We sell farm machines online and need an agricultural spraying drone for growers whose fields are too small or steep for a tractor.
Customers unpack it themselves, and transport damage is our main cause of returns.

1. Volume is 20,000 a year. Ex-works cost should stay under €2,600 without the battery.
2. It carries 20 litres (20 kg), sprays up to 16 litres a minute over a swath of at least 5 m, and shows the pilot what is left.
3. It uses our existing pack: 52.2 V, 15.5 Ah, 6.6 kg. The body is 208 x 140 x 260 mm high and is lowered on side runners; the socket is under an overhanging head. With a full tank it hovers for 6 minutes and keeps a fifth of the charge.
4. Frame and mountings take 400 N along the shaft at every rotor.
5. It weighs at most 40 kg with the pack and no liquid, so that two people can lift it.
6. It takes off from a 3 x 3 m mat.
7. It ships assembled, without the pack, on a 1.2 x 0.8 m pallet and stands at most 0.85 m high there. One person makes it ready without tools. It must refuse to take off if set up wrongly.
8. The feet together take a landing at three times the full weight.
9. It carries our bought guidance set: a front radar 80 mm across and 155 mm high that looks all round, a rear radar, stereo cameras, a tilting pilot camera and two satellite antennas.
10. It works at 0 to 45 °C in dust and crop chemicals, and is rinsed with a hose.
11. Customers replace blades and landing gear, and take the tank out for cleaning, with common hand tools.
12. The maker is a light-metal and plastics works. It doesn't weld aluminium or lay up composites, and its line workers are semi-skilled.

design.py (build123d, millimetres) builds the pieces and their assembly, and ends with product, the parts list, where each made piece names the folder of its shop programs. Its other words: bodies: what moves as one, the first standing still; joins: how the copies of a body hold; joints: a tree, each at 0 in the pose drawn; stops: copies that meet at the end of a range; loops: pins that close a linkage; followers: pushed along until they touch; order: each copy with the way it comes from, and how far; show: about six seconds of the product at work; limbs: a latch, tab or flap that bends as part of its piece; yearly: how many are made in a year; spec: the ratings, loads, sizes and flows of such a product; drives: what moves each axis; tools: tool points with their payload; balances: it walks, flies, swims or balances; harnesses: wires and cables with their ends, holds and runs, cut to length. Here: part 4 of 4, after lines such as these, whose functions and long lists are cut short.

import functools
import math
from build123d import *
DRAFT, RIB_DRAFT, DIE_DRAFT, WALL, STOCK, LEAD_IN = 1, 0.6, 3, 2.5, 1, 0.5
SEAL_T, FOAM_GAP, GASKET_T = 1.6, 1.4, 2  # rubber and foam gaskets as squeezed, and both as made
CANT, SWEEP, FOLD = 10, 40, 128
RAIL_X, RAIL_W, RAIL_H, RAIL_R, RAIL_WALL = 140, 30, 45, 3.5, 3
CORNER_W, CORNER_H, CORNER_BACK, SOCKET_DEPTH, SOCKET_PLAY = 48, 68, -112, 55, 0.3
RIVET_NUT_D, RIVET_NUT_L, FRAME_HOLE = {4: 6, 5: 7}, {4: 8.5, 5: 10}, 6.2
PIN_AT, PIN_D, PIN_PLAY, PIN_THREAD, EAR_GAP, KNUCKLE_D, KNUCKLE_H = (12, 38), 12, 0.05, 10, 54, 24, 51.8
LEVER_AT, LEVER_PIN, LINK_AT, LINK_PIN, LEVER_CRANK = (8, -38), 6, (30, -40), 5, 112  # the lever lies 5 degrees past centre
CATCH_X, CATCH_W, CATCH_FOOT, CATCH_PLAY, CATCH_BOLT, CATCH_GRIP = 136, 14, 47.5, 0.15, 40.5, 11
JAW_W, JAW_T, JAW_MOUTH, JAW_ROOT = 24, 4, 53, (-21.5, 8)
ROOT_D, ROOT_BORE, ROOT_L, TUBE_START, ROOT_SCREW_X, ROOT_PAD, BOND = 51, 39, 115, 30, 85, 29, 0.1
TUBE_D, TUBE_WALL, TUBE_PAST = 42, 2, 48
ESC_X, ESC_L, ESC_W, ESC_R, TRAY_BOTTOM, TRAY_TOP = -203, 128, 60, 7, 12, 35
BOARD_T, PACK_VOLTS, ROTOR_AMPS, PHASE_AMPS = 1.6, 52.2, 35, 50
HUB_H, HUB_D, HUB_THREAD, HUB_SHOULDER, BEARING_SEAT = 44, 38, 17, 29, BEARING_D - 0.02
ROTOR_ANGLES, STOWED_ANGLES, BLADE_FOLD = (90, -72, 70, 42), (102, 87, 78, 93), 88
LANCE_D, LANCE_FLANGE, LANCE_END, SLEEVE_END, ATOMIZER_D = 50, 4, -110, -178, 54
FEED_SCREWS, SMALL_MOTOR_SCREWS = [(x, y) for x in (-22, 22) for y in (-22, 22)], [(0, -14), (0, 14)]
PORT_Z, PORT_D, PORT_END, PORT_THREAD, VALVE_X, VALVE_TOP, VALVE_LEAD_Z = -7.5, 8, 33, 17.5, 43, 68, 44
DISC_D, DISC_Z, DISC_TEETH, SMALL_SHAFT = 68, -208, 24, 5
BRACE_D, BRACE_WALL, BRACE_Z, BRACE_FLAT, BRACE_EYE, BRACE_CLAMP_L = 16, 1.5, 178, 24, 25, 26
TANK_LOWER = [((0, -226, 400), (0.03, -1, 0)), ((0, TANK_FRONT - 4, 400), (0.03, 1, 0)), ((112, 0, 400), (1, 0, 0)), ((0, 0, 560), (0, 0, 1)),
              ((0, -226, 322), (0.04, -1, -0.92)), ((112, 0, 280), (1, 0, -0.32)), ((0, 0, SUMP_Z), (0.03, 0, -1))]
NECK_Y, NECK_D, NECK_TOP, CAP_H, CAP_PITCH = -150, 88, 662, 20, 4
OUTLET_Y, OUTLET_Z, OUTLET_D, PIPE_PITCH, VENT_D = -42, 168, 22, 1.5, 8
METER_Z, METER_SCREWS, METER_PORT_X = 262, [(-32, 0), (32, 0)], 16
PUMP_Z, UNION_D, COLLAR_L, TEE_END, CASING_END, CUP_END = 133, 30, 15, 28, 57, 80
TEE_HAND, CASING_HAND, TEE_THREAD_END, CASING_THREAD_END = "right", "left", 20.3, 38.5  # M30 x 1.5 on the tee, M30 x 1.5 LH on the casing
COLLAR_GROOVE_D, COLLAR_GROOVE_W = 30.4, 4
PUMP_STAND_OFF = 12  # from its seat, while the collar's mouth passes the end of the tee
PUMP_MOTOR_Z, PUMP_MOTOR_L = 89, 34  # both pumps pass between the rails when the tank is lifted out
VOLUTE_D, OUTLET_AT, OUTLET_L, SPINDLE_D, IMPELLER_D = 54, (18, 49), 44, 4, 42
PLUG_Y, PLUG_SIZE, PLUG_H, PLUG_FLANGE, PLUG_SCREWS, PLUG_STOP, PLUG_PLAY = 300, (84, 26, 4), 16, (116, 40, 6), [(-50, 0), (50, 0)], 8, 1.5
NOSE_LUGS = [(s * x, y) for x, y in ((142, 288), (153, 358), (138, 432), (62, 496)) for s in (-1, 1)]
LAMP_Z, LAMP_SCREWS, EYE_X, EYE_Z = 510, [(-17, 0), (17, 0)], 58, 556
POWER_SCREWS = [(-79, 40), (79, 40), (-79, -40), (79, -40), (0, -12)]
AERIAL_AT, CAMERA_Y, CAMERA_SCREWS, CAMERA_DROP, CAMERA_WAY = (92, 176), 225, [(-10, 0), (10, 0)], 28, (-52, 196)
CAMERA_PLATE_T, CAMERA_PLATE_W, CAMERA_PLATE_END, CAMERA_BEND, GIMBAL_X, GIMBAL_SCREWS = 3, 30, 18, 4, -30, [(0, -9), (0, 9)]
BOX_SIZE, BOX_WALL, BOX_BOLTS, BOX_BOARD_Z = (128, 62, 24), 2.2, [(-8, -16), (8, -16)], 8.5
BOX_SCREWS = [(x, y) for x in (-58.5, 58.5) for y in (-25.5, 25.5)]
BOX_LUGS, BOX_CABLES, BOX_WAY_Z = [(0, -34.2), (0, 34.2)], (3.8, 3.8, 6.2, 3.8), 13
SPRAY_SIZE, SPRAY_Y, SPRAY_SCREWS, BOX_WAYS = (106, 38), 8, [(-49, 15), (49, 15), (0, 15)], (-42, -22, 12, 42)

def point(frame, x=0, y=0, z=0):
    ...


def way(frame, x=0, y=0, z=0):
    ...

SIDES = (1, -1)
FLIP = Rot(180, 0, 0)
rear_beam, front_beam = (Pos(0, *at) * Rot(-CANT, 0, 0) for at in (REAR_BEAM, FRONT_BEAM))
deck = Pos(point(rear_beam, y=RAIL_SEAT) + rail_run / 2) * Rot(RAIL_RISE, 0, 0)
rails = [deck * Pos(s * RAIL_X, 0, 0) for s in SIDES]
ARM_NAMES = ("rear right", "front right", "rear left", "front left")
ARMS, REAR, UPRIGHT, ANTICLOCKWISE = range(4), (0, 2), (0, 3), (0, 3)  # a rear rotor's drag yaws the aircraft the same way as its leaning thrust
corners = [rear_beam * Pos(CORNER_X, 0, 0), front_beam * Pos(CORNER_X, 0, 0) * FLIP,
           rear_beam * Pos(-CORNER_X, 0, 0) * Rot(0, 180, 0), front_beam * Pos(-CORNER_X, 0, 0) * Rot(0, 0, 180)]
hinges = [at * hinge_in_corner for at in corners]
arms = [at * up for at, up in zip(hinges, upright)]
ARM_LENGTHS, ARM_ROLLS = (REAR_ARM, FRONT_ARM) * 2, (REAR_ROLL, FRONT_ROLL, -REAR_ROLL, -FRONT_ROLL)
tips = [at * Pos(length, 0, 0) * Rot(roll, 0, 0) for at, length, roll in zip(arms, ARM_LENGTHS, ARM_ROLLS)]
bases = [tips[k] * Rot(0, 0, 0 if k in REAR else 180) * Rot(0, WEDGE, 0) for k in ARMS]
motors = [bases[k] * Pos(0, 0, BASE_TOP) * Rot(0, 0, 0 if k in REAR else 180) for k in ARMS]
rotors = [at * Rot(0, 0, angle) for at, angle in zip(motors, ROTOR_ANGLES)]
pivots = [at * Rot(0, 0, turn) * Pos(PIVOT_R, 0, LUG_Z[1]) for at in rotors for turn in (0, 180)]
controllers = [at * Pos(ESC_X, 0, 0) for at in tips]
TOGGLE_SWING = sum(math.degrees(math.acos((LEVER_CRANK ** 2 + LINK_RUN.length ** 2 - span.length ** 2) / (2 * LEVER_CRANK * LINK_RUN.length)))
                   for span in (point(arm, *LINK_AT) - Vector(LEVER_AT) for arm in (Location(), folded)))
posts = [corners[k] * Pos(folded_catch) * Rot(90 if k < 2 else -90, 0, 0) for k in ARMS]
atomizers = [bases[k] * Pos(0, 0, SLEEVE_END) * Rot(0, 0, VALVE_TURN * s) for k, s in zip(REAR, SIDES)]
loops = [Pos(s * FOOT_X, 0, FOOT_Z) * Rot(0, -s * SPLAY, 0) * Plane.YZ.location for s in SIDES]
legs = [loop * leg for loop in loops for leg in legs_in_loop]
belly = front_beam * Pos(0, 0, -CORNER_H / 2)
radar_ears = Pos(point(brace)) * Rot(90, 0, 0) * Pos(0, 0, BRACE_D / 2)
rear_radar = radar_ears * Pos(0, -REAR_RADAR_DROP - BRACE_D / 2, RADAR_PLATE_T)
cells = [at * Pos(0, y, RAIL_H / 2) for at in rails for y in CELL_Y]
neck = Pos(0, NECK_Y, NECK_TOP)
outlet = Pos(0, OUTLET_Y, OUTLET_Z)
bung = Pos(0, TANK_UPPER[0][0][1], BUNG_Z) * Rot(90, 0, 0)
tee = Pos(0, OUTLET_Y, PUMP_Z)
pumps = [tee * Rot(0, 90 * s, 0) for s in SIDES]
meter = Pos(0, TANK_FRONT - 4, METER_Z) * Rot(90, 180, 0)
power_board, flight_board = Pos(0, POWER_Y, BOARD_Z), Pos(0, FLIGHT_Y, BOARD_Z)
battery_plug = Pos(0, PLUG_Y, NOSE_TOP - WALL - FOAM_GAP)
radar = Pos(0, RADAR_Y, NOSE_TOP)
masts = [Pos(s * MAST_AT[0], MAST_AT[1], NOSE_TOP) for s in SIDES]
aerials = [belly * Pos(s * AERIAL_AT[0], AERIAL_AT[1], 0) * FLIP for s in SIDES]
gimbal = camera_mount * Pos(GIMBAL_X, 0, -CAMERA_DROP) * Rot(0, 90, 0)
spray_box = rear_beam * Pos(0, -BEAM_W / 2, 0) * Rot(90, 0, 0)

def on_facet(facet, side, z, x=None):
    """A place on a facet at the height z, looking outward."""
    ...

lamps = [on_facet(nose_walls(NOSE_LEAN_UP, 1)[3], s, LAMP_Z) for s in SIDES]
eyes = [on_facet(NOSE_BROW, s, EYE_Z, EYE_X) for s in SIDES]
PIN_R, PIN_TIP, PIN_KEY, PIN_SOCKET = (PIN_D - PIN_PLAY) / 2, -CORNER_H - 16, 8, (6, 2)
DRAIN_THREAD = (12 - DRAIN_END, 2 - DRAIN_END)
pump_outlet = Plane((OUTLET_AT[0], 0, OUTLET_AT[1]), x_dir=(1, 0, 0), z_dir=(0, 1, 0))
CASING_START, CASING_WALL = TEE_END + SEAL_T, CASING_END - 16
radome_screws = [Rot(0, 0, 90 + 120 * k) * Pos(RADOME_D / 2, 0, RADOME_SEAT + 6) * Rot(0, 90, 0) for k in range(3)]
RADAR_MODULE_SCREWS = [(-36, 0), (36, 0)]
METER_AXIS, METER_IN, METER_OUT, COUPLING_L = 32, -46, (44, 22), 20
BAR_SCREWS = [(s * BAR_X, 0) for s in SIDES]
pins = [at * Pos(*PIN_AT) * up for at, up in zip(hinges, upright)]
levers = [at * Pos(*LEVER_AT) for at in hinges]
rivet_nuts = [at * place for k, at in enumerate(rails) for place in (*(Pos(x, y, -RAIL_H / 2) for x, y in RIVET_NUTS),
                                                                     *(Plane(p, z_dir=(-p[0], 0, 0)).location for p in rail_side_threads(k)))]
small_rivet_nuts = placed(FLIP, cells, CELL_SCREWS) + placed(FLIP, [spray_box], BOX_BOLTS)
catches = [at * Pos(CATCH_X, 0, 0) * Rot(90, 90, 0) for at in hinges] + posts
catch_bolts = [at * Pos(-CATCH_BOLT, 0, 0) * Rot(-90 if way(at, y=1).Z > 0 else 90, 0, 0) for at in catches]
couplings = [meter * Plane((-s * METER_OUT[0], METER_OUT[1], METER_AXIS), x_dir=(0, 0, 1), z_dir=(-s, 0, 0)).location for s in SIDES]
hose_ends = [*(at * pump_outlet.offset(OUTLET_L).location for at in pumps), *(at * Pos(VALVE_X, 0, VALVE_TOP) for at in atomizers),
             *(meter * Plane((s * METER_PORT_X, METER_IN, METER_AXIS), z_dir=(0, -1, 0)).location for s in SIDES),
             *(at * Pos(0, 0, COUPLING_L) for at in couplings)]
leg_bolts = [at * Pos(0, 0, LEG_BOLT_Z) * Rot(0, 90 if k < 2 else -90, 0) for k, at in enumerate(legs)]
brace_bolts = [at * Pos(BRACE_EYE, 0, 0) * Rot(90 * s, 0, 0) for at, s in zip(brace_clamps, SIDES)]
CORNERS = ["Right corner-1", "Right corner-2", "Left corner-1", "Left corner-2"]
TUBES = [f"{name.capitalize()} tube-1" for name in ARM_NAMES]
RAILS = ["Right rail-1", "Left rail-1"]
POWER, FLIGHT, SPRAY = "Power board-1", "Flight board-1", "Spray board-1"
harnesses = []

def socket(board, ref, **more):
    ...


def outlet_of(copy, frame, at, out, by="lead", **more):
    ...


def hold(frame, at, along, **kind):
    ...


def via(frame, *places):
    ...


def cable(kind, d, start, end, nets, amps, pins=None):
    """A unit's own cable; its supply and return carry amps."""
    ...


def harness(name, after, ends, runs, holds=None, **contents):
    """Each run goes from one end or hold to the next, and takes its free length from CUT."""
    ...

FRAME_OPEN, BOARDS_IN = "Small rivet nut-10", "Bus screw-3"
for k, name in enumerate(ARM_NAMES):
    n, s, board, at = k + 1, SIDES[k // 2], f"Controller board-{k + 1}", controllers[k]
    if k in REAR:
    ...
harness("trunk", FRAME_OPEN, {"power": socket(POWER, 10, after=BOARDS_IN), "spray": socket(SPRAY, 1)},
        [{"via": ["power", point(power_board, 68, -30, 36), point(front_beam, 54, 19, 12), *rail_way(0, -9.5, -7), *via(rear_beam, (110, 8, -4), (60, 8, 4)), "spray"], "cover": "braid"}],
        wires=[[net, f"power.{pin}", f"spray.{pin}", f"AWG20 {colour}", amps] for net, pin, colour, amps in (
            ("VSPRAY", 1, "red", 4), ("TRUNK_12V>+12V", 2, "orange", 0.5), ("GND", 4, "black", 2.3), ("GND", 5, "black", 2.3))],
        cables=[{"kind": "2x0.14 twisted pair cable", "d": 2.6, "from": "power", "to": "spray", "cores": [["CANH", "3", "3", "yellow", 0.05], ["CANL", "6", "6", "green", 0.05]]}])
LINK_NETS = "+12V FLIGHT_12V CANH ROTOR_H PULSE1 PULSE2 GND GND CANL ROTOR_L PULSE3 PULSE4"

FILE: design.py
LINK_WIRES = {"+12V": ("AWG20 red", 2.5), "FLIGHT_12V": ("AWG24 orange", 0.5), "GND": ("AWG20 black", 1.5)}
harness("link", BOARDS_IN, {"power": socket(POWER, 11), "flight": socket(FLIGHT, 1)}, [["power", "flight"]],
        wires=[[net, f"power.{pin}", f"flight.{pin}", *LINK_WIRES.get(net, ("AWG26 white", 0.05))] for pin, net in enumerate(LINK_NETS.split(), 1)])
harness("battery data", BOARDS_IN, {"board": socket(POWER, 12), "plug": outlet_of("Battery plug-1", battery_plug, (-34, 0, -PLUG_H), (0, 0, -1))},
        [{"via": ["board", "plug"], "cover": "twisted"}], wires=[["CANH", "board.1", "plug.1", "AWG26 yellow", 0.05], ["CANL", "board.2", "plug.2", "AWG26 green", 0.05]])


def nose_lead(name, ref, unit_end, nets="", amps=0, points=(), **plug):
    cores = len(nets.split())
    lead = cable(f"{cores}x0.14 screened cable", 3, "board", "unit", nets, amps) if cores else {"kind": "coax 1.13", "d": 1.13, "from": "board", "to": "unit"}
    harness(name, BOARDS_IN, {"board": socket(FLIGHT, ref, keyed="by a label", **plug), "unit": unit_end}, [["board", *points, "unit"]], cables=[lead])


BACK = (0, 0, -1)
nose_lead("front radar", 2, outlet_of("Front radar-1", radar, (0, 0, 3), BACK), "RADAR_12V CANH CANL GND", 1)
harness("gimbal", BOARDS_IN, {"board": socket(FLIGHT, 3, fitted_in_place=True), "unit": outlet_of("Tilt motor-1", gimbal, (0, 0, 0), BACK)},
        [["board", "grommet"], ["grommet", "unit"]], {"grommet": hold(belly, (*CAMERA_WAY, WALL / 2), BACK, by="Grommet-1")},
        cables=[cable("6x0.14 screened cable", 3.6, "board", "unit", "CAM5_12V CANH CANL CAM5_P CAM5_N GND", 0.35)])
HOSE = {"kind": "black rubber hose", "d": 12, "from": "in", "to": "out"}


def box_way(k):
    return via(spray_box, (BOX_WAYS[k], -BOX_SIZE[1] / 2, BOX_WAY_Z), (BOX_WAYS[k], -BOX_SIZE[1] / 2 - 8, BOX_WAY_Z))


for side, name in enumerate(("right", "left")):
    n, k, s, rail, nozzle = side + 1, 2 * side, SIDES[side], rails[side], atomizers[side]
    nose_lead(f"{name} lamp", 3 + n, outlet_of(f"Lamp cluster-{n}", lamps[side], (0, 0, -6), BACK), f"CAM{n}_12V CAM{n}_P CAM{n}_N GND", 0.5)
    nose_lead(f"{name} upper camera", 5 + n, outlet_of(f"Upper camera-{n}", eyes[side], (0, 0, -14), BACK), f"CAM{n + 2}_12V CAM{n + 2}_P CAM{n + 2}_N GND", 0.1)
    nose_lead(f"{name} RTK", 7 + n, outlet_of(f"RTK antenna-{n}", masts[side], (0, 0, 0), BACK), exit=[s * 0.5, -0.87, 0])
    nose_lead(f"{name} aerial", 9 + n, outlet_of(f"Aerial-{n}", aerials[side], (0, 0, -8), BACK), points=via(flight_board, (66 * s, 14, 5)), exit=[s, 0, 0])
    harness(f"{name} atomizer", f"Crank pin-{k + 1}", {"board": socket(f"Controller board-{k + 1}", 3), "unit": outlet_of(f"Atomizer motor-{n}", nozzle, (0, 0, 38), (0, 0, 1))},
            [["board", *via(tips[k], (ESC_X + 25, 0, 4), (-30, 0, 4)), *via(bases[k], (0, 0, -26), (0, 0, LANCE_END)), "unit"]],
            cables=[cable("3x0.34 cable", 4, "board", "unit", "VSPRAY GND SPEED", 3.8)])
    harness(f"{name} valve", f"Crank pin-{k + 1}",
            {"board": socket(f"Controller board-{k + 1}", 4, keyed="by its way", fitted_in_place=True), "unit": outlet_of(f"Drip valve-{n}", nozzle, (VALVE_X - 12, 0, VALVE_LEAD_Z), (-1, 0, 0))},
            [["board", *via(tips[k], (ESC_X + 25, 5 * s, -2), (-30, 5 * s, -2)), *via(bases[k], (2 * s, 3 * s, -26), (2, 2 * s, LANCE_END)), point(nozzle, 20, 0, VALVE_LEAD_Z), "unit"]],
            cables=[cable("2x0.14 cable", 3.2, "board", "unit", "VVALVE VALVE", 0.1)])
    harness(f"{name} cells", "Spray board screw-1",
            {"board": socket(SPRAY, 1 + n, keyed="by its side"), **{f"cell{c}": outlet_of(f"Load cell-{k + c}", cells[k + c - 1], (-12 * s, 0, 6), (-s, 0, 0)) for c in (1, 2)}},
            [{"via": ["board", *box_way(3 * (1 - side)), point(rear_beam, 85 * s, -5, -52), point(rail, -22 * s, -190, -32), "tie"], "cover": "sleeve"}, ["tie", "cell1"], ["tie", "cell2"]],
            {"tie": hold(rail, (-17.5 * s, -110, 0), (0, 1, 0), tie=RAILS[side])},
            wires=[[net, f"board.{4 * c - 4 + pin}", f"cell{c}.{pin}", f"AWG28 {colour}", 0.01] for c in (1, 2)
                   for pin, (net, colour) in enumerate((("+3V3", "red"), (f"CELL{k + c}_P", "green"), (f"CELL{k + c}_N", "white"), ("GND", "black")), 1)])
    harness(f"{name} pump hose", "Tank pin-1",
            {"in": outlet_of(f"Pump casing-{n}", pumps[side] * pump_outlet.location, (0, 0, OUTLET_L), (0, 0, 1), "fitting"),
             "out": outlet_of("Flow meter-1", meter, (-s * METER_PORT_X, METER_IN, METER_AXIS), (0, -1, 0), "fitting")}, [["in", "out"]], cables=[HOSE | {"kind": "white rubber hose"}])
    under = -TUBE_D / 2 - HOSE["d"] / 2
    harness(f"{name} spray hose", "Tank pin-1",
            {"in": outlet_of(f"Hose coupling-{n}", couplings[side], (0, 0, COUPLING_L), (0, 0, 1), "fitting"),
             "out": outlet_of(f"Drip valve-{n}", nozzle, (VALVE_X, 0, VALVE_TOP), (0, 0, 1), "fitting")},
            [["in", "rail"], ["rail", point(pins[k], z=-60), "root"], ["root", "middle"], ["middle", point(controllers[k], z=under - 4), "tip"], ["tip", point(bases[k], -5, 39 * s, -60), "out"]],
            {"rail": hold(rail, (8 * s, -42, -RAIL_H / 2 - HOSE["d"] / 2), (0, -1, 0), tie=RAILS[side]), "root": hold(arms[k], (240, 0, under), (1, 0, 0), tie=TUBES[k]),
             "middle": hold(tips[k], (-285, 0, under), (1, 0, 0), tie=TUBES[k]), "tip": hold(tips[k], (-125, 0, under), (1, 0, 0), by="tape", on=TUBES[k])}, cables=[HOSE])

harness("rear radar", "Radar plate nut-1", {"board": socket(SPRAY, 4), "unit": outlet_of("Rear radar-1", rear_radar, (0, 18, 0), BACK)},
        [["board", *box_way(1), "tie"], ["tie", "unit"]], {"tie": hold(radar_ears, (-60, 0, -BRACE_D - 1.8), (1, 0, 0), tie="Rear brace-1")},
        cables=[cable("4x0.14 screened cable", 3.6, "board", "unit", "RADAR_12V CANH CANL GND", 0.35)])
tank_slope = on_facet(TANK_LOWER[4], 1, 215, BOX_WAYS[2])
harness("pumps", "Tank pin-1",
        {"board": socket(SPRAY, 5), "meter": outlet_of("Flow meter-1", meter, (0, -31, 19), (0, -1, 0), "M8 4"),
         **{f"pump{n}": outlet_of(f"Pump motor-{n}", pumps[n - 1], (0, -22, PUMP_MOTOR_Z + PUMP_MOTOR_L - 8), (0, -1, 0), "M8 3", keyed="by its side") for n in (1, 2)}},
        [{"via": way_to, "cover": "sleeve"} for way_to in (["board", *box_way(2), "tank"], ["tank", "pump1"], ["tank", "pump2"], ["tank", point(tee, 26, 0, -24), "meter"])],
        {"tank": hold(tank_slope, (0, 0, 3), (0, -1, 0), by="tape", on="Tank-1")},
        wires=[*([net, f"board.{pin + n}", f"pump{n}.{core}", wire, amps] for n in (1, 2) for core, (net, pin, wire, amps) in
                 enumerate((("VSPRAY", 0, "AWG20 red", 2), ("GND", 5, "AWG20 black", 2), (f"PUMP{n}", 4 * n - 2, "AWG26 white", 0.01)), 1)),
               *([net, f"board.{pin}", f"meter.{core}", f"AWG26 {colour}", 0.1] for core, (net, pin, colour) in
                 enumerate((("METER_12V", 5, "orange"), ("FLOW1", 4, "yellow"), ("FLOW2", 9, "green"), ("GND", 10, "black")), 1))])


# ---------------------------------------------------------------- product
def each(name, k=0, count=1):
    """The copies of a piece in unit k, where every unit has that many."""
    return [f"{name}-{k * count + n + 1}" for n in range(count)]


def kit(k, counts):
    return [copy for name, count in counts.items() for copy in each(name, k, count)]


def put(copies, frame=None, x=0, y=0, z=0, travel=40):
    step = {"put": [copies] if isinstance(copies, str) else copies}
    return step | {"from": way(frame, x, y, z), "travel": travel} if frame else step


def group(name, *steps):
    return {"group": name, "steps": list(steps)}


BLACK, ANODISED, NYLON, GREY, RUBBER, STEEL = "black paint", "black anodised", "#1c1c1e plastic", "#a4a9b1 plastic", "black rubber", "stainless steel"
MADE = {
    ("aluminium 6061-T6", ANODISED): ["Cross beam", "Right rail", "Left rail", "Middle beam", "Brace clamp", "Right corner", "Left corner", "Arm root",
                                      "Rear right bracket", "Front right bracket", "Rear left bracket", "Front left bracket",
                                      "Controller case", "Stator hub", "Motor bell", "Blade hub"],
    ("aluminium 6061-T6", "aluminium"): ["Rail sleeve", "Motor sleeve", "Lance sleeve"],
    ("aluminium 6061-T6", BLACK): ["Landing loop", "Rear brace"],
    ("aluminium 6061-T6", "dark grey paint"): ["Radar base"],
    ("aluminium 5052-H32", ANODISED): ["Blade clamp", "Camera bracket", "Radar plate"],
    ("PA6-GF30", NYLON): ["Clip post", "Latch lever", "Motor base", "Base cover", "Lead cover", "Controller strap", "Lance", "Atomizer sleeve", "Pump housing",
                          "Battery guide", "Spray box", "Spray lid"],
    ("PA6-GF30", "#34363a plastic"): ["Anticlockwise blade", "Clockwise blade"],
    ("PA6-GF30 V0", NYLON): ["Controller tray"],
    ("PP-GF30", NYLON): ["Feed plate", "Tee", "Drain cap", "Union collar", "Pump casing", "Pump cup", "Impeller"],
    ("PP", "#d9dad6 plastic"): ["Tank cap"],
    ("HDPE", "#efeee4 plastic"): ["Tank", "Meter bracket", "Tank seat", "Sump flange", "Pump hanger"],
    ("ASA", GREY): ["Nose shell", "Nose pan", "Radome", "Antenna mast"],
    ("ASA", "#3c4654 plastic"): ["Rear radome"],
    ("PC", "clear"): ["Arm lens"],
    ("acetal (POM)", NYLON): ["Tube catch", "Spray disc", "Disc ring"],
    ("TPU", RUBBER): ["Arm cap"],
    ("rubber EPDM", RUBBER): ["Foot", "Cable grip", "Nose boot"],
    ("foam", RUBBER): ["Nose gasket", "Plug gasket"],
    ("silicone", RUBBER): ["Case gasket", "Box gasket"],
    ("rubber FKM", RUBBER): ["Cap gasket", "Sump gasket", "Union gasket", "Drain gasket"],
    ("silicone", "grey rubber"): ["Thermal pad"],  # a ceramic-filled gap pad, 3 W/m K, Shore 00 15
    ("stainless steel 304", STEEL): ["Blade sleeve", "Bearing spacer", "Shaft retainer"],
    ("bolt steel 23MnB4", "nickel"): ["Hinge pin"],
    ("stainless steel 420", STEEL): ["Motor shaft"],
    ("mild steel S235", BLACK): ["Motor yoke"],
    ("copper", "copper"): ["Bus bar"],
    ("FR4", "green plastic"): ["Controller board", "Power board", "Flight board", "Spray board"]}
# Screws in metal threads carry a locking patch, and the drip valves go in with thread sealant
STANDARD = {
    "ISO4762 M4x12": ["Sump screw"], "ISO4762 M5x12": ["Hub screw"], "ISO4762 M5x16": ["Bracket screw"], "ISO4762 M5x30": ["Middle beam screw"],
    "ISO4762 M6x80": ["Motor screw", "Rear beam bolt"], "ISO4762 M6x85": ["Front beam bolt"], "ISO4762 M8x35": ["Blade bolt"],
    "ISO7380 M3x6": ["Lamp screw", "Camera bracket screw"], "ISO7380 M3x8": ["Small motor screw", "Radome screw", "Tilt motor screw", "Disc screw", "Rear radar screw"],
    "ISO7380 M4x10": ["Box bolt", "Plug screw", "Pump foot screw"], "ISO7380 M4x12": ["Cell screw"], "ISO7380 M4x25": ["Radar plate bolt"], "ISO7380 M4x30": ["Catch bolt"],
    "ISO7380 M5x10": ["Root screw", "Pan screw"], "ISO7380 M5x12": ["Post screw", "Guide screw"], "ISO7380 M5x20": ["Brace bolt"], "ISO7380 M5x35": ["Leg bolt"],
    "ISO7380 M6x12": ["Bus screw"], "ISO7380 M6x16": ["Retainer screw"], "ISO7380 M6x50": ["Rail bolt"],
    "TAPPING 2.9x9.5": ["Spray board screw", "Power board screw"], "TAPPING 2.9x13": ["Shell screw", "Lid screw"], "TAPPING 2.9x16": ["Case screw", "Flight board screw"],
    "TAPPING 3.5x13": ["Feed screw", "Mast screw", "Rear radome screw"], "TAPPING 3.5x16": ["Radar screw"], "TAPPING 3.5x19": ["Pump screw"],
    "TAPPING 4.2x13": ["Lance screw", "Meter screw"], "TAPPING 4.2x16": ["Strap screw"],
    "ISO10511 M4": ["Radar plate nut", "Catch nut", "Crank nut"], "ISO7040 M5": ["Leg nut", "Brace nut"], "ISO7040 M6": ["Beam nut", "Rail nut"], "ISO7040 M8": ["Blade nut"],
    "ISO7040 M10": ["Hinge nut"], "ISO4035 M6": ["Aerial nut"], "ISO7089 M3": ["Disc washer"], "ISO7089 M6": ["Motor washer"], "ISO7089 M10": ["Hinge washer"],
    "ISO2338 5x16": ["Link pin"], "ISO2338 6x55": ["Base pin"], "ISO2338 6x70": ["Lever pin"], "BEARING 6002": ["Bearing outer ring", "Bearing inner ring"]}


def threads(d, pitch, places, z0, z1, male=False, **more):
    return [{"male": male, "d": d, "pitch": pitch, "from": [x, y, z0], "to": [x, y, z1], **more} for x, y in places]


def unit(name, grams, finish=NYLON, material="plastic", **more):
    return {"bought": name, "grams": grams, "finish": finish, "material": material, **more}


ROTOR_MOTOR = "frameless outrunner motor 10028, 36 slots, 42 poles, 59 rpm/V, 52 V 4600 W peak"
ATOMIZER_MOTOR = "sealed brushless atomizer motor 4312 with potted driver, 52 V 150 W"
PUMP_MOTOR = "sealed brushless pump motor with potted driver, 52 V 100 W"
COUPLING = "6-pole magnetic coupling 0.3 N m, outer rotor 37 and PP-encapsulated inner rotor 20"
GIMBAL = "pilot camera on a direct-drive tilt gimbal motor with magnetic encoder, 12 V 4 W"
UNITS = {
    **{f"{name.capitalize()} tube": unit(f"carbon fibre tube 42 x 38, cut and drilled for the {name} arm", round(0.39 * (length + TUBE_PAST - TUBE_START)), "#17181a plastic", "carbon fibre")
       for name, length in zip(ARM_NAMES, ARM_LENGTHS)},
    "Blade washer": unit("PTFE friction washer 12 x 30 x 1", 1.3, "white plastic", "PTFE"),
    "Hinge bush": unit("flanged plain bush 12 x 14 x 17, bronze-backed with a PTFE lining, 250 MPa", 6.5, "bronze", "phosphor bronze"),
    "Rivet nut": unit("flush rivet nut M5", 2, STEEL, STEEL, threads=threads(5, 0.8, [(0, 0)], 0, RIVET_NUT_L[5])),
    "Small rivet nut": unit("flush rivet nut M4", 1.2, STEEL, STEEL, threads=threads(4, 0.7, [(0, 0)], 0, RIVET_NUT_L[4])),
    "Crank pin": unit("stainless shoulder screw 5 x 22 with a thread M4", 6, STEEL, STEEL, threads=threads(4, 0.7, [(0, 0)], -2 * CATCH_GRIP, -2 * CATCH_GRIP - 8, True)),
    "Latch magnet": {"bought": "MAGNET 6x10", "finish": "nickel"},
    "Latch sensor": unit("potted reed sensor for a tube, with lead", 3),
    "Insert": {"bought": "INSERT M4x8"},
    "Tank pin": unit("stainless quick-release pin 5 x 29 with a sprung ball", 9, STEEL, STEEL),
    "Hose coupling": unit("quick coupling with thumb latch, FKM seal and a barb for hose 12 x 8", 6, material="PP"),
    "Board damper": unit("silicone damping grommet for a hole of 5, with its spacer sleeve", 0.5, "grey rubber", "silicone"),
    "Board terminal": unit("tinned brass power terminal M6 for circuit boards, 25 pins, 250 A", 16, "nickel", "brass", threads=threads(6, 1, [(0, 0)], 0, -10)),
    "Bus washer": unit("conical spring washer DIN 6796 for M6", 1.4, STEEL, STEEL),
    "Cover tie": unit("cable tie 7.6 x 200, weatherproof", 2, material="PA6", flexible=True),
    "Hose end": unit("rubber hose 12 x 8 under a stepless ear clamp 13.3", 2.5, RUBBER, "rubber EPDM"),
    "Strainer": unit("stainless hat strainer 19 x 100 with its cage, 50 mesh", 12, STEEL, STEEL),
    "Cap vent": unit("duckbill breather valve for a hole of 8", 1, RUBBER, "rubber FKM"),
    "Latch link": unit("turnbuckle M5 with two eyes, 90 between centres", 32, STEEL, STEEL),
    "Stator": unit(ROTOR_MOTOR, 660, "copper", "steel"),
    "Rotor magnets": unit(ROTOR_MOTOR, 175, "nickel", "steel"),
    "Atomizer motor": unit(ATOMIZER_MOTOR, 160, BLACK, "aluminium", threads=threads(3, 0.5, SMALL_MOTOR_SCREWS, 0, 7)),
    "Atomizer rotor": unit(ATOMIZER_MOTOR, 11, STEEL, STEEL, threads=threads(3, 0.5, [(0, 0)], DISC_Z - SLEEVE_END + 0.3, DISC_Z - SLEEVE_END + 9.3)),
    "Lip seal": unit("shaft seal 6 x 12 x 4 FKM", 1, RUBBER, "rubber FKM"),
    "Drip valve": unit("inline solenoid valve 52 V 5 W, normally shut, potted, 8 mm barb, stainless outlet stem M8 x 1", 75,
                       threads=[{"male": True, "d": PORT_D, "pitch": 1, "from": [PORT_END, 0, PORT_Z], "to": [PORT_END - 15, 0, PORT_Z]}]),
    "Load cell": unit("tension and compression load cell 20 kg with a cross-drilled button, compensated for side load, IP67", 31, BLACK, "aluminium"),
    "Pump O-ring": {"bought": "ORING 48x1.5", "material": "rubber FKM"},
    "Impeller magnet": unit(COUPLING, 18, material="PP"),
    "Impeller bush": unit("flanged pump bush 4 x 6 x 6 of resin-impregnated carbon graphite, with a grooved thrust face", 0.2, material="graphite"),
    "Pump spindle": unit("headed alumina pump spindle 4 x 28", 2, "white plastic", "ceramic"),
    "Pump motor": unit(PUMP_MOTOR, 160, BLACK, "aluminium", threads=threads(3, 0.5, SMALL_MOTOR_SCREWS, 0, 7)),
    "Pump rotor": unit(PUMP_MOTOR, 9, STEEL, STEEL),
    "Drive magnet": unit(COUPLING, 70, "nickel", "steel"),
    "Flow meter": unit("two-channel electromagnetic flow meter with empty-pipe sensing, 12 V 1 W", 190),
    "Battery": unit("lithium battery pack 14S 52.2 V 15.5 Ah with protection, fuse, thermistor and power switch", 6600, "#55585e plastic"),
    "Battery plug": unit("sealed flange-mounted blade connector 60 V 200 A, 400 A for 30 s, with two signal pins", 160,
                         threads=threads(4, 0.7, PLUG_SCREWS, FOAM_GAP, -7.5) + threads(6, 1, BAR_SCREWS, -PLUG_H, 10 - PLUG_H)),
    "Front radar": unit("rotating phased-array radar 24 GHz, 12 V 12 W", 380),
    "Rear radar": unit("phased-array radar 24 GHz, 12 V 4 W", 150, threads=threads(3, 0.5, RADAR_MODULE_SCREWS, 0, 8)),
    "RTK antenna": unit("helical RTK antenna", 14),
    "Lamp cluster": unit("sealed LED lamp with stereo camera and its own gasket, 12 V 6 W", 26, threads=threads(3, 0.5, LAMP_SCREWS, 0, 5)),
    "Upper camera": unit("sealed stereo camera, 12 V 1 W", 6),
    "Aerial": unit("2.4 and 5.8 GHz whip aerial with M6 stud", 12, threads=threads(6, 1, [(0, 0)], 0, -8, True)),
    "Tilt motor": unit(GIMBAL, 30, BLACK, "aluminium", threads=threads(3, 0.5, GIMBAL_SCREWS, 0, 6)),
    "Pilot camera": unit(GIMBAL, 45),
    "Tank plug": unit("sealing blanking plug 12", 2, RUBBER, "rubber FKM"),
    "Grommet": unit("sealing rubber grommet 10 x 3.4", 1, RUBBER, "rubber EPDM")}
MADE_THREADS = {
    "Hinge pin": threads(PIN_THREAD, 1.5, [(0, 0)], -CORNER_H - 1.5, PIN_TIP, True),
    "Tee": [{"male": True, "d": UNION_D, "pitch": PIPE_PITCH, "from": [s * TEE_THREAD_END, 0, 0], "to": [s * TEE_END, 0, 0], "hand": TEE_HAND} for s in SIDES]
           + threads(UNION_D, PIPE_PITCH, [(0, 0)], *DRAIN_THREAD, True),
    "Drain cap": threads(UNION_D, PIPE_PITCH, [(0, 0)], *DRAIN_THREAD),
    "Union collar": threads(UNION_D, PIPE_PITCH, [(0, 0)], -COLLAR_L / 2, -COLLAR_GROOVE_W / 2, hand=TEE_HAND)
                    + threads(UNION_D, PIPE_PITCH, [(0, 0)], COLLAR_L / 2, COLLAR_GROOVE_W / 2, hand=CASING_HAND),
    "Pump casing": threads(UNION_D, PIPE_PITCH, [(0, 0)], CASING_THREAD_END, CASING_START, True, hand=CASING_HAND)}
pieces = {name: {"folder": name.lower().replace(" ", "_"), "material": material, "finish": finish} | ({"threads": MADE_THREADS[name]} if name in MADE_THREADS else {})
          for (material, finish), names in MADE.items() for name in names}
pieces |= {name: {"bought": size, "material": STEEL, "finish": STEEL} for size, names in STANDARD.items() for name in names} | UNITS

BLADES = [copy for k in ARMS for copy in each("Anticlockwise blade" if k in ANTICLOCKWISE else "Clockwise blade", k // 2, 2)]
BLADE_SWING = ([-129, 139], [-139, 129])
BRACKETS = [f"{name.capitalize()} bracket-1" for name in ARM_NAMES]
ARM_KIT = {"Arm root": 1, "Hinge bush": 2, "Link pin": 1, "Root screw": 2, "Motor base": 1, "Base cover": 1, "Motor screw": 4, "Arm cap": 1, "Lead cover": 1,
           "Controller tray": 1, "Controller strap": 1, "Strap screw": 4, "Controller board": 1, "Controller case": 1, "Thermal pad": 1, "Arm lens": 1,
           "Case screw": 4, "Case gasket": 1, "Cover tie": 1, "Latch sensor": 1, "Base pin": 1, "Motor washer": 4, "Stator hub": 1, "Stator": 1, "Bearing outer ring": 2}
ROTOR_KIT = {"Motor bell": 1, "Motor yoke": 1, "Rotor magnets": 1, "Motor shaft": 1, "Bearing inner ring": 2, "Shaft retainer": 1, "Retainer screw": 1, "Blade hub": 1,
             "Bearing spacer": 1, "Hub screw": 4, "Blade washer": 4, "Blade sleeve": 2, "Blade clamp": 1, "Blade bolt": 2, "Blade nut": 2}
LANCE_KIT = {"Lance": 1, "Lance sleeve": 4, "Atomizer sleeve": 1, "Lance screw": 4, "Feed plate": 1, "Feed screw": 4, "Atomizer motor": 1, "Small motor screw": 2, "Lip seal": 1, "Drip valve": 1}
BEARING = {"Bearing outer ring": 1, "Bearing inner ring": 1}
DISC_KIT = {"Atomizer rotor": 1, "Spray disc": 1, "Disc ring": 1, "Disc washer": 1, "Disc screw": 1}
bodies = {"frame": ["Cross beam-1"], "cap": ["Tank cap-1", "Cap gasket-1", "Cap vent-1"], "camera": ["Pilot camera-1"]}


def hinge(name, on, moves, frame, **more):
    return {"name": name, "type": "hinge", "on": on, "moves": moves, "at": point(frame), "axis": way(frame, z=1), **more}


joints = [hinge("cap", "frame", "cap", neck, type="screw", pitch=CAP_PITCH, range=[0, 1440], comes_out=True),
          hinge("camera tilt", "frame", "camera", gimbal, range=[-120, 30])]
drives = [{"joint": "camera tilt", "by": ["Tilt motor-1", "Pilot camera-1"], "rated": 0.03, "peak": 0.06, "speed": 90}]

joins = [["Meter bracket-1", "Tank-1", "weld"], ["Sump flange-1", "Tank-1", "weld"], ["Cap gasket-1", "Tank cap-1", "press"], ["Grommet-1", "Nose pan-1", "snap"],
         ["Tank plug-1", "Tank-1", "snap"], ["Cap vent-1", "Tank cap-1", "snap"], ["Nose boot-1", "Cross beam-2", "glue"],
         ["Nose gasket-1", "Nose pan-1", "glue"], ["Plug gasket-1", "Battery plug-1", "glue"], ["Radar base-1", "Nose shell-1", "glue"], ["Spray box-1", "Cross beam-1", "glue"]]
parked = {f"{name} rotor": (STOWED_ANGLES[k] - ROTOR_ANGLES[k]) * (1 if k in ANTICLOCKWISE else -1) for k, name in enumerate(ARM_NAMES)}
stops, closed_loops = [], []
# The arm can't open its latch, which lies past centre: the hand opens the toggle, and lever and arm follow.
for k, name in enumerate(ARM_NAMES):
    n, arm, rotor, lever, link = k + 1, f"{name} arm", f"{name} rotor", f"{name} lever", f"{name} link"
    bodies |= {arm: [*kit(k, ARM_KIT), TUBES[k], *kit(k // 2, LANCE_KIT if k in REAR else {"Motor sleeve": 4})], rotor: kit(k, ROTOR_KIT),
               lever: [f"Latch lever-{n}", f"Crank pin-{n}", f"Crank nut-{n}", f"Latch magnet-{n}", f"Tube catch-{n}", f"Catch bolt-{n}", f"Catch nut-{n}"], link: [f"Latch link-{n}"]}
    stowed = {f"{other} {joint}": angle for other in (name, ARM_NAMES[k ^ 1])
              for joint, angle in (("rotor", parked[f"{other} rotor"]), ("blade A", BLADE_FOLD), ("blade B", -BLADE_FOLD))}
    # The toggle holds the spread arm, the lever's catch only keeps the toggle shut, and the frame's catch holds the folded arm
    by_hand = {"holds_by": [f"Tube catch-{n}", TUBES[k]], "after": stowed}
    joints += [hinge(f"{name} fold", "frame", arm, hinges[k] * Pos(*PIN_AT), range=[-0.1, FOLD + 0.1], **by_hand),
               hinge(f"{name} latch", "frame", lever, levers[k]),
               hinge(f"{name} toggle", lever, link, levers[k] * Pos(LEVER_CRANK, 0, 0) * FLIP, range=[0, TOGGLE_SWING], **by_hand),
               hinge(rotor, arm, rotor, motors[k] * (Location() if k in ANTICLOCKWISE else FLIP))]
    closed_loops.append({"between": [link, arm], "at": point(hinges[k], *LINK_AT), "axis": way(hinges[k], z=1)})
    stops += [{"joint": f"{name} fold", "at": 0, "between": [f"Arm root-{n}", CORNERS[k]]}, {"joint": f"{name} fold", "at": FOLD, "between": [TUBES[k], f"Tube catch-{n + 4}"]}]
    drives.append({"joint": rotor, "by": [f"Stator-{n}", f"Rotor magnets-{n}"], "rated": 8, "peak": 17, "speed": 15000})
    for b, letter in ((2 * k, "A"), (2 * k + 1, "B")):
        bodies[f"{name} blade {letter}"] = [BLADES[b]]
        joints.append(hinge(f"{name} blade {letter}", rotor, f"{name} blade {letter}", pivots[b], range=BLADE_SWING[k in ANTICLOCKWISE], holds_by=[f"Blade washer-{2 * b + 2}", BLADES[b]]))
    joins += [[TUBES[k], f"Arm root-{n}", "glue"], [f"Arm cap-{n}", TUBES[k], "press"], [f"Cover tie-{n}", TUBES[k], "tie"], [f"Cover tie-{n}", f"Lead cover-{n}", "tie"],
              [f"Lever pin-{n}", CORNERS[k], "press"], [f"Link pin-{n}", f"Arm root-{n}", "press"], [f"Latch magnet-{n}", f"Latch lever-{n}", "glue"],
              [f"Latch sensor-{n}", TUBES[k], "glue"], [f"Motor base-{n}", TUBES[k], "glue"], [f"Controller tray-{n}", TUBES[k], "glue"],
              [f"Cross beam-{k % 2 + 1}", CORNERS[k], "glue"], [RAILS[k // 2], CORNERS[k], "glue"], [f"Board damper-{n}", FLIGHT, "snap"],
              [f"Insert-{n}", "Sump flange-1", "press"], [f"Insert-{n + 4}", f"Pump hanger-{k // 2 + 1}", "press"],
              [f"Thermal pad-{n}", f"Controller case-{n}", "glue"], [f"Arm lens-{n}", f"Controller case-{n}", "glue"],
              [f"Stator-{n}", f"Stator hub-{n}", "glue"], [f"Motor yoke-{n}", f"Motor bell-{n}", "glue"], [f"Rotor magnets-{n}", f"Motor yoke-{n}", "glue"],
              [f"Motor shaft-{n}", f"Motor bell-{n}", "press"], [f"Foot-{n}", f"Landing loop-{k // 2 + 1}", "glue"],
              [f"Controller strap-{n}", TUBES[k], "clamp"], [f"Cable grip-{n}", CORNERS[k], "glue"],
              [f"Tank seat-{n}", "Tank-1", "weld"], [f"Tank seat-{n}", f"Load cell-{n}", "rests"], [f"Tank pin-{n}", f"Load cell-{n}", "snap"]]
    for part, seat in (("Hinge bush", "Arm root"), ("Bearing outer ring", "Stator hub")):
        joins += [[copy, f"{seat}-{n}", "press"] for copy in each(part, k, 2)]
for k, side in enumerate(("right", "left")):
    n, disc, pump = k + 1, f"{side} atomizer", f"{side} pump"
    bodies |= {disc: kit(k, DISC_KIT), pump: [f"Pump rotor-{n}", f"Drive magnet-{n}", f"Impeller-{n}", f"Impeller magnet-{n}", *each("Impeller bush", k, 2)]}
    joints += [hinge(disc, f"rear {side} arm", disc, atomizers[k] * FLIP), hinge(pump, "frame", pump, pumps[k] * Pos(0, 0, PUMP_MOTOR_Z))]
    drives += [{"joint": disc, "by": [f"Atomizer motor-{n}", f"Atomizer rotor-{n}"], "rated": 0.09, "peak": 0.3, "speed": 90000},
               {"joint": pump, "by": [f"Pump motor-{n}", f"Pump rotor-{n}"], "rated": 0.1, "peak": 0.2, "speed": 54000}]
    joins += [[f"Drive magnet-{n}", f"Pump rotor-{n}", "press"], [f"Impeller magnet-{n}", f"Impeller-{n}", "weld"],
              *([copy, f"Impeller-{n}", "press"] for copy in each("Impeller bush", k, 2)),
              [f"Pump spindle-{n}", f"Pump cup-{n}", "press"], [f"Lip seal-{n}", f"Feed plate-{n}", "press"], [f"Disc ring-{n}", f"Spray disc-{n}", "weld"],
              [f"RTK antenna-{n}", f"Antenna mast-{n}", "glue"], [f"Upper camera-{n}", "Nose shell-1", "glue"], ["Battery-1", f"Battery guide-{n}", "snap"],
              [f"Antenna mast-{n}", "Nose shell-1", "glue"], [f"Board terminal-{n}", POWER, "solder"], [f"Pump hanger-{n}", "Tank-1", "weld"],
              [f"Hose coupling-{n}", "Flow meter-1", "snap"], [f"Grommet-{n + 1}", f"Atomizer sleeve-{n}", "snap"],
              [f"Brace clamp-{n}", f"Landing loop-{n}", "clamp"], [f"Small rivet nut-{8 + n}", "Cross beam-1", "crimp"],
              *([copy, RAILS[k], "crimp"] for copy in kit(k, {"Rivet nut": len(rivet_nuts) // 2, "Small rivet nut": 4})),
              *([f"Hose end-{n + 2 * j}", barbed, "crimp"] for j, barbed in enumerate((f"Pump casing-{n}", f"Drip valve-{n}", "Flow meter-1", f"Hose coupling-{n}")))]
    bodies[f"rear {side} arm"] += [f"Hose end-{n + 2}", f"Grommet-{n + 1}"]

# Each catch's jaws spring apart as a tube passes between them.
limbs, followers = [], []
for n, at in enumerate(catches, 1):
    for s, letter in zip(SIDES, "AB"):
        jaw, (near, far) = f"catch {n} jaw {letter}", sorted((s * JAW_ROOT[1], s * TUBE_D))
        limbs.append({"name": jaw, "of": f"Tube catch-{n}", "box": [[-TUBE_D / 2 - JAW_T - 1, near, -JAW_W], [TUBE_D, far, JAW_W]],
                      "at": point(at, JAW_ROOT[0], s * JAW_ROOT[1]), "axis": way(at, z=s), "range": [0, 8]})
        followers.append({"joint": jaw, "between": [jaw, TUBES[(n - 1) % 4]], "toward": -1})


def bolt_catch(n):
    return [put(f"Tube catch-{n}", catches[n - 1], x=1), *(put(f"Catch {part}-{n}", catch_bolts[n - 1], z=s) for part, s in zip(("bolt", "nut"), SIDES))]


UP = Location()
order = [put("Cross beam-1"), *(put(CORNERS[k], corners[k], x=1, travel=70) for k in REAR),
         *(step for k, rail in enumerate(RAILS) for step in (group(f"rail {k + 1}", put(rail), put(each("Rail sleeve", k, 4), deck, x=1)), put(f"@rail {k + 1}", deck, y=1, travel=90))),
         *(put(f"{name}-{n}", at, z=-1, travel=15) for name, places in (("Rivet nut", rivet_nuts), ("Small rivet nut", small_rivet_nuts)) for n, at in enumerate(places, 1)),
         group("front beam", put("Cross beam-2"), *(put(CORNERS[k], corners[k], x=1, travel=70) for k in (1, 3))), put("@front beam", deck, y=1, travel=90)]
for k, s in enumerate(SIDES):
    order += [put(each("Rail bolt", k, 4), UP, x=s, travel=60), put(each("Rail nut", k, 4), UP, x=-s, travel=15),
              put(f"Battery guide-{k + 1}", UP, x=-s), put(each("Guide screw", k, 2), UP, x=-s, travel=25)]
order += [put("Middle beam-1", deck, z=-1), put(each("Middle beam screw", 0, 2), deck, z=-1), put(each("Load cell", 0, 4), deck, z=1), put(each("Cell screw", 0, 8), deck, z=1)]
for side in range(2):
    steps = [put(f"Landing loop-{side + 1}"), put(each("Foot", side, 2), loops[side], y=-1), put(f"Brace clamp-{side + 1}", legs[2 * side], z=1, travel=310)]
    for k in (2 * side, 2 * side + 1):
        steps += [put(BRACKETS[k], legs[k], z=1, travel=60),
                  put(f"Leg bolt-{k + 1}", leg_bolts[k], z=1), put(f"Leg nut-{k + 1}", leg_bolts[k], z=-1, travel=10)]
    order += [group(f"leg {side + 1}", *steps), put(f"@leg {side + 1}", UP, z=-1, travel=60)]
order += [put(each("Bracket screw", 0, 4), deck, z=-1), put(each("Rear beam bolt", 0, 4) + each("Front beam bolt", 0, 4), belly, z=1, travel=95), put(each("Beam nut", 0, 8), belly, z=-1, travel=20),
          put("Rear brace-1", legs[0], z=-1), *(put(f"Brace {part}-{k + 1}", at, z=s) for k, at in enumerate(brace_bolts) for part, s in zip(("bolt", "nut"), SIDES))]
for k in ARMS:
    order += [put(f"Cable grip-{k + 1}", corners[k], x=1, travel=70), put(f"Clip post-{k + 1}", posts[k], x=1), put(each("Post screw", k, 2), posts[k], x=1, travel=15), *bolt_catch(k + 5)]
for k in ARMS:
    n, motor, base, side = k + 1, motors[k], bases[k], k // 2
    lance, nozzle = [], []
    if k in REAR:
        at, m = atomizers[side], side + 1
        lance = [group(f"lance {m}", put(f"Lance-{m}"), put(f"Atomizer sleeve-{m}", at, z=-1), put(f"Grommet-{m + 1}", at, x=1), put(each("Lance screw", side, 4), at, z=1, travel=100)),
                 put(f"@lance {m}", at, z=-1)]
        nozzle = [group(f"atomizer {m}", put(f"Feed plate-{m}"), put(f"Lip seal-{m}", at, z=-1), put([f"Atomizer motor-{m}", f"Atomizer rotor-{m}"], at, z=1),
                        put(each("Small motor screw", side, 2), at, z=-1), put(f"Drip valve-{m}", at, x=1)),
                  put(f"@atomizer {m}", at, z=-1, travel=70), put(each("Feed screw", side, 4), at, z=-1),
                  group(f"disc {m}", put(f"Spray disc-{m}"), put(f"Disc ring-{m}", at, z=1)),
                  *(put(copy, at, z=-1) for copy in (f"@disc {m}", f"Disc washer-{m}", f"Disc screw-{m}"))]
    order += [
        group(f"arm {n}", put(f"Arm root-{n}"), *(put(copy, arms[k], z=s, travel=20) for copy, s in zip(each("Hinge bush", k, 2), SIDES)),
              put(TUBES[k], arms[k], x=1, travel=100), *(put(copy, arms[k], z=s) for copy, s in zip(each("Root screw", k, 2), SIDES)),
              put(f"Latch link-{n}", hinges[k], y=-1), put(f"Link pin-{n}", arms[k], z=1),
              put(f"Latch sensor-{n}", hinges[k], y=-1), put(f"Motor base-{n}", base, z=1), put(f"Base pin-{n}", base, z=-1, travel=60), put(f"Base cover-{n}", base, z=-1),
              put(each("Lance sleeve" if k in REAR else "Motor sleeve", side, 4), base, z=1, travel=80),
              group(f"motor {n}", put(f"Stator hub-{n}"),
                    put(kit(2 * k, BEARING), motor, z=-1), put(f"Bearing spacer-{n}", motor, z=1), put(kit(2 * k + 1, BEARING), motor, z=1), put(f"Stator-{n}", motor, z=1, travel=60),
                    group(f"bell {n}", put(f"Motor bell-{n}"), put(f"Motor shaft-{n}", motor, z=1, travel=60), put(f"Motor yoke-{n}", motor, z=-1), put(f"Rotor magnets-{n}", motor, z=-1)),
                    put(f"@bell {n}", motor, z=1, travel=60), put(f"Shaft retainer-{n}", motor, z=-1), put(f"Retainer screw-{n}", motor, z=-1)),
              put(f"@motor {n}", base, z=1), *lance, *(put(each("Motor washer", k, 4)[j::2], base, y=-s) for j, s in enumerate(SIDES)),
              put(each("Motor screw", k, 4), base, z=-1, travel=240), *nozzle, put(f"Arm cap-{n}", tips[k], x=1),
              put(f"Controller tray-{n}", tips[k], z=1), put(f"Controller strap-{n}", tips[k], z=-1), put(each("Strap screw", k, 4), tips[k], z=-1)),
        put(f"@arm {n}", arms[k], x=1, travel=50), put(f"Hinge pin-{n}", arms[k], z=1, travel=90), put(f"Hinge washer-{n}", arms[k], z=-1, travel=20), put(f"Hinge nut-{n}", arms[k], z=-1, travel=20),
        group(f"lever {n}", put(f"Latch lever-{n}"), put(f"Latch magnet-{n}", hinges[k], y=1), *bolt_catch(n)),
        put(f"@lever {n}") | {"path": [way(hinges[k], x=1) * 4, way(hinges[k], y=-1) * 60]},
        put(f"Lever pin-{n}", arms[k], z=1, travel=80), put(f"Crank pin-{n}", arms[k], z=1), put(f"Crank nut-{n}", arms[k], z=-1, travel=15)]
order += [
    put("Nose boot-1", UP, y=1),
    group("pan", put("Nose pan-1"), put("Grommet-1", belly, z=-1), put(each("Aerial", 0, 2), belly, z=-1), put(each("Aerial nut", 0, 2), belly, z=1, travel=15),
          group("gimbal", put("Camera bracket-1"), put(["Tilt motor-1", "Pilot camera-1"], belly, z=-1), put(each("Tilt motor screw", 0, 2), UP, x=-1)),
          put("@gimbal", belly, z=-1), put(each("Camera bracket screw", 0, 2), belly, z=1)),
    put("@pan", belly, z=1, travel=100), put(each("Pan screw", 0, 4), belly, z=1),
    group("power", put(POWER), put(each("Board terminal", 0, 2), UP, z=1)), group("flight", put(FLIGHT), put(each("Board damper", 0, 4), UP, z=1)),
    group("plug", put("Battery plug-1"), put("Plug gasket-1", UP, z=1), *(put(each(f"Bus {part}", 0, 2), UP, z=-1) for part in ("bar", "washer", "screw"))),
    *(put(copies, UP, z=1) for copies in ("Nose gasket-1", "@power", each("Power board screw", 0, len(POWER_SCREWS)), "@flight", each("Flight board screw", 0, 4),
                                          "@plug", each("Bus washer", 1, 2), each("Bus screw", 1, 2))),
    *(put(copies, spray_box, z=1) for copies in ("Spray box-1", each("Box bolt", 0, 2), "Spray board-1", each("Spray board screw", 0, len(SPRAY_SCREWS)))),
    group("rear radar", put("Radar plate-1"), put("Rear radar-1", rear_radar, z=1), put(each("Rear radar screw", 0, 2), rear_radar, z=-1),
          put("Rear radome-1", rear_radar, z=1), put(each("Rear radome screw", 0, 4), rear_radar, z=-1)),
    put("@rear radar", rear_radar, z=1), put(each("Radar plate bolt", 0, 2), rear_radar, z=1), put(each("Radar plate nut", 0, 2), rear_radar, z=-1)]
for k in ARMS:
    n = k + 1
    order += [put(f"Controller board-{n}", tips[k], z=1), put(f"Case gasket-{n}", tips[k], z=1),
              group(f"case {n}", put(f"Controller case-{n}"), put(f"Thermal pad-{n}", tips[k], z=-1), put(f"Arm lens-{n}", tips[k], z=1)),
              *(put(copies, tips[k], z=1, travel=25) for copies in (f"@case {n}", each("Case screw", k, 4), f"Lead cover-{n}")), put(f"Cover tie-{n}") | {"in_place": "tied"}]
tank_steps = [put("Tank-1"), put("Meter bracket-1", meter, z=1), put(each("Tank seat", 0, 4), deck, z=-1), put("Tank plug-1", bung, z=1),
              *(put(copies, UP, z=-1, travel=110) for copies in ("Sump flange-1", each("Pump hanger", 0, 2), each("Insert", 0, 8), "Sump gasket-1", "Tee-1", each("Sump screw", 0, 4),
                                                                 "Strainer-1", "Drain gasket-1", "Drain cap-1")),
              put("Flow meter-1", meter, z=1), put(each("Meter screw", 0, 2), meter, z=1, travel=60)]
for k, at in enumerate(pumps):
    n = k + 1
    tank_steps += [
        group(f"pump {n}", put(f"Pump cup-{n}"), put(f"Pump O-ring-{n}", at, z=-1),
              group(f"impeller {n}", put(f"Impeller-{n}"), put(f"Impeller magnet-{n}", at, z=1), *(put(copy, at, z=-s) for copy, s in zip(each("Impeller bush", k, 2), SIDES))),
              *(put(copy, at, z=-1) for copy in (f"@impeller {n}", f"Pump spindle-{n}", f"Pump casing-{n}")),
              group(f"pump drive {n}", put(f"Pump housing-{n}"), put([f"Pump motor-{n}", f"Pump rotor-{n}"], at, z=1), put(each("Small motor screw", k + 2, 2), at, z=-1),
                    put(f"Drive magnet-{n}", at, z=-1)),
              put(f"@pump drive {n}", at, z=1), put(each("Pump screw", k, 4), at, z=1, travel=90), put(f"Union collar-{n}", at, z=-1), put(f"Union gasket-{n}", at, z=-1)),
        # The collar is only started on the casing, by a quarter turn; at the tee it runs onto both threads at once and draws the pump in.
        put(f"@pump {n}") | {"path": [way(at, z=1) * PUMP_STAND_OFF, [0, 0, -80]]}, put(each("Pump foot screw", k, 2), UP, z=-1)]
order += [
    group("tank", *tank_steps), put("@tank") | {"path": [way(deck, z=1) * 14, [0, 0, 94], [0, -36, 0], [0, 0, 380]]},
    *(put(each("Tank pin", k, 2), UP, x=s) for k, s in enumerate(SIDES)), *(put(f"Hose coupling-{n}", at, z=1, travel=20) for n, at in enumerate(couplings, 1)),
    *(put(f"Hose end-{n}", at, z=1, travel=16) for n, at in enumerate(hose_ends, 1)),
    *(put(copies, spray_box, z=1) for copies in ("Box gasket-1", "Spray lid-1", each("Lid screw", 0, len(BOX_SCREWS + BOX_LUGS)))),
    group("nose", put("Nose shell-1"),
          *(step for k in range(2) for step in (put(f"Lamp cluster-{k + 1}", lamps[k], z=1), put(each("Lamp screw", k, 2), lamps[k], z=-1, travel=15), put(f"Upper camera-{k + 1}", eyes[k], z=1))),
          *(put(copies, UP, z=1, travel=170) for copies in (each("RTK antenna", 0, 2), each("Antenna mast", 0, 2), each("Mast screw", 0, 4), "Radar base-1", "Front radar-1",
                                                           each("Radar screw", 0, 4), "Radome-1")),
          *(put(f"Radome screw-{k + 1}", at, z=1) for k, at in enumerate(radome_screws))),
    put("@nose", UP, z=1, travel=130), put(each("Shell screw", 0, len(NOSE_LUGS)) + each("Plug screw", 0, 2), UP, z=1, travel=20)]
for k, at in enumerate(rotors):
    n, washers = k + 1, each("Blade washer", k, 4)
    order += [*(put(copies, at, z=1) for copies in (f"Blade hub-{n}", each("Hub screw", k, 4), each("Blade sleeve", k, 2), washers[::2], BLADES[2 * k:2 * n], washers[1::2], f"Blade clamp-{n}")),
              *(put(f"Blade nut-{b + 1}", pivots[b], x=1) for b in (2 * k, 2 * k + 1)), put(each("Blade bolt", k, 2), at, z=1)]
order += [group("cap", put("Tank cap-1"), put("Cap gasket-1", UP, z=-1), put("Cap vent-1", UP, z=1)), put("@cap", UP, z=1, travel=20) | {"lead": CAP_PITCH, "at": point(neck)}, put("Battery-1", UP, z=1, travel=300)]


def turned(degrees, *kinds):
    return {joint["name"]: degrees for joint in joints if joint["name"].endswith(kinds)}


product = {
    "name": "Crop-spraying quadcopter, 20 litres",
    "yearly": 20000,
    "pieces": pieces, "bodies": bodies, "joins": joins, "joints": joints, "stops": stops, "loops": closed_loops, "drives": drives,
    "limbs": limbs, "followers": followers,
    "tools": [{"on": "Tank-1", "at": [0, -110, 450], "payload_kg": 20}],
    "balances": True,
    "harnesses": harnesses,
    "order": order,
    "show": [{"move": turned(360, "rotor") | {"camera tilt": -90}, "seconds": 1},
             {"move": turned(5 * 360, "rotor") | turned(7 * 360, "atomizer", "pump"), "seconds": 2.8, "steady": True},
             {"move": {rotor: 6 * 360 + angle for rotor, angle in parked.items()} | {"camera tilt": 0}, "seconds": 0.9},
             {"move": turned(BLADE_FOLD, "blade A") | turned(-BLADE_FOLD, "blade B"), "seconds": 0.8},
             {"move": turned(TOGGLE_SWING, "toggle"), "seconds": 1.5}],
    "spec": {"grams": 32000, "volts": PACK_VOLTS, "size": [None, None, 780],
             "loads": [{"on": f"Stator hub-{k + 1}", "newtons": 400, "way": way(at, z=1), "at": point(at, z=HUB_H / 2)} for k, at in enumerate(motors[:2])],
             # From each pump the liquid goes on through hose, meter, hose and drip valve to its disc
             "flows": [{"of": "water", "bar": 1, "in": point(outlet, z=20), "out": point(at * pump_outlet.location, z=OUTLET_L - 3)} for at in pumps]}}
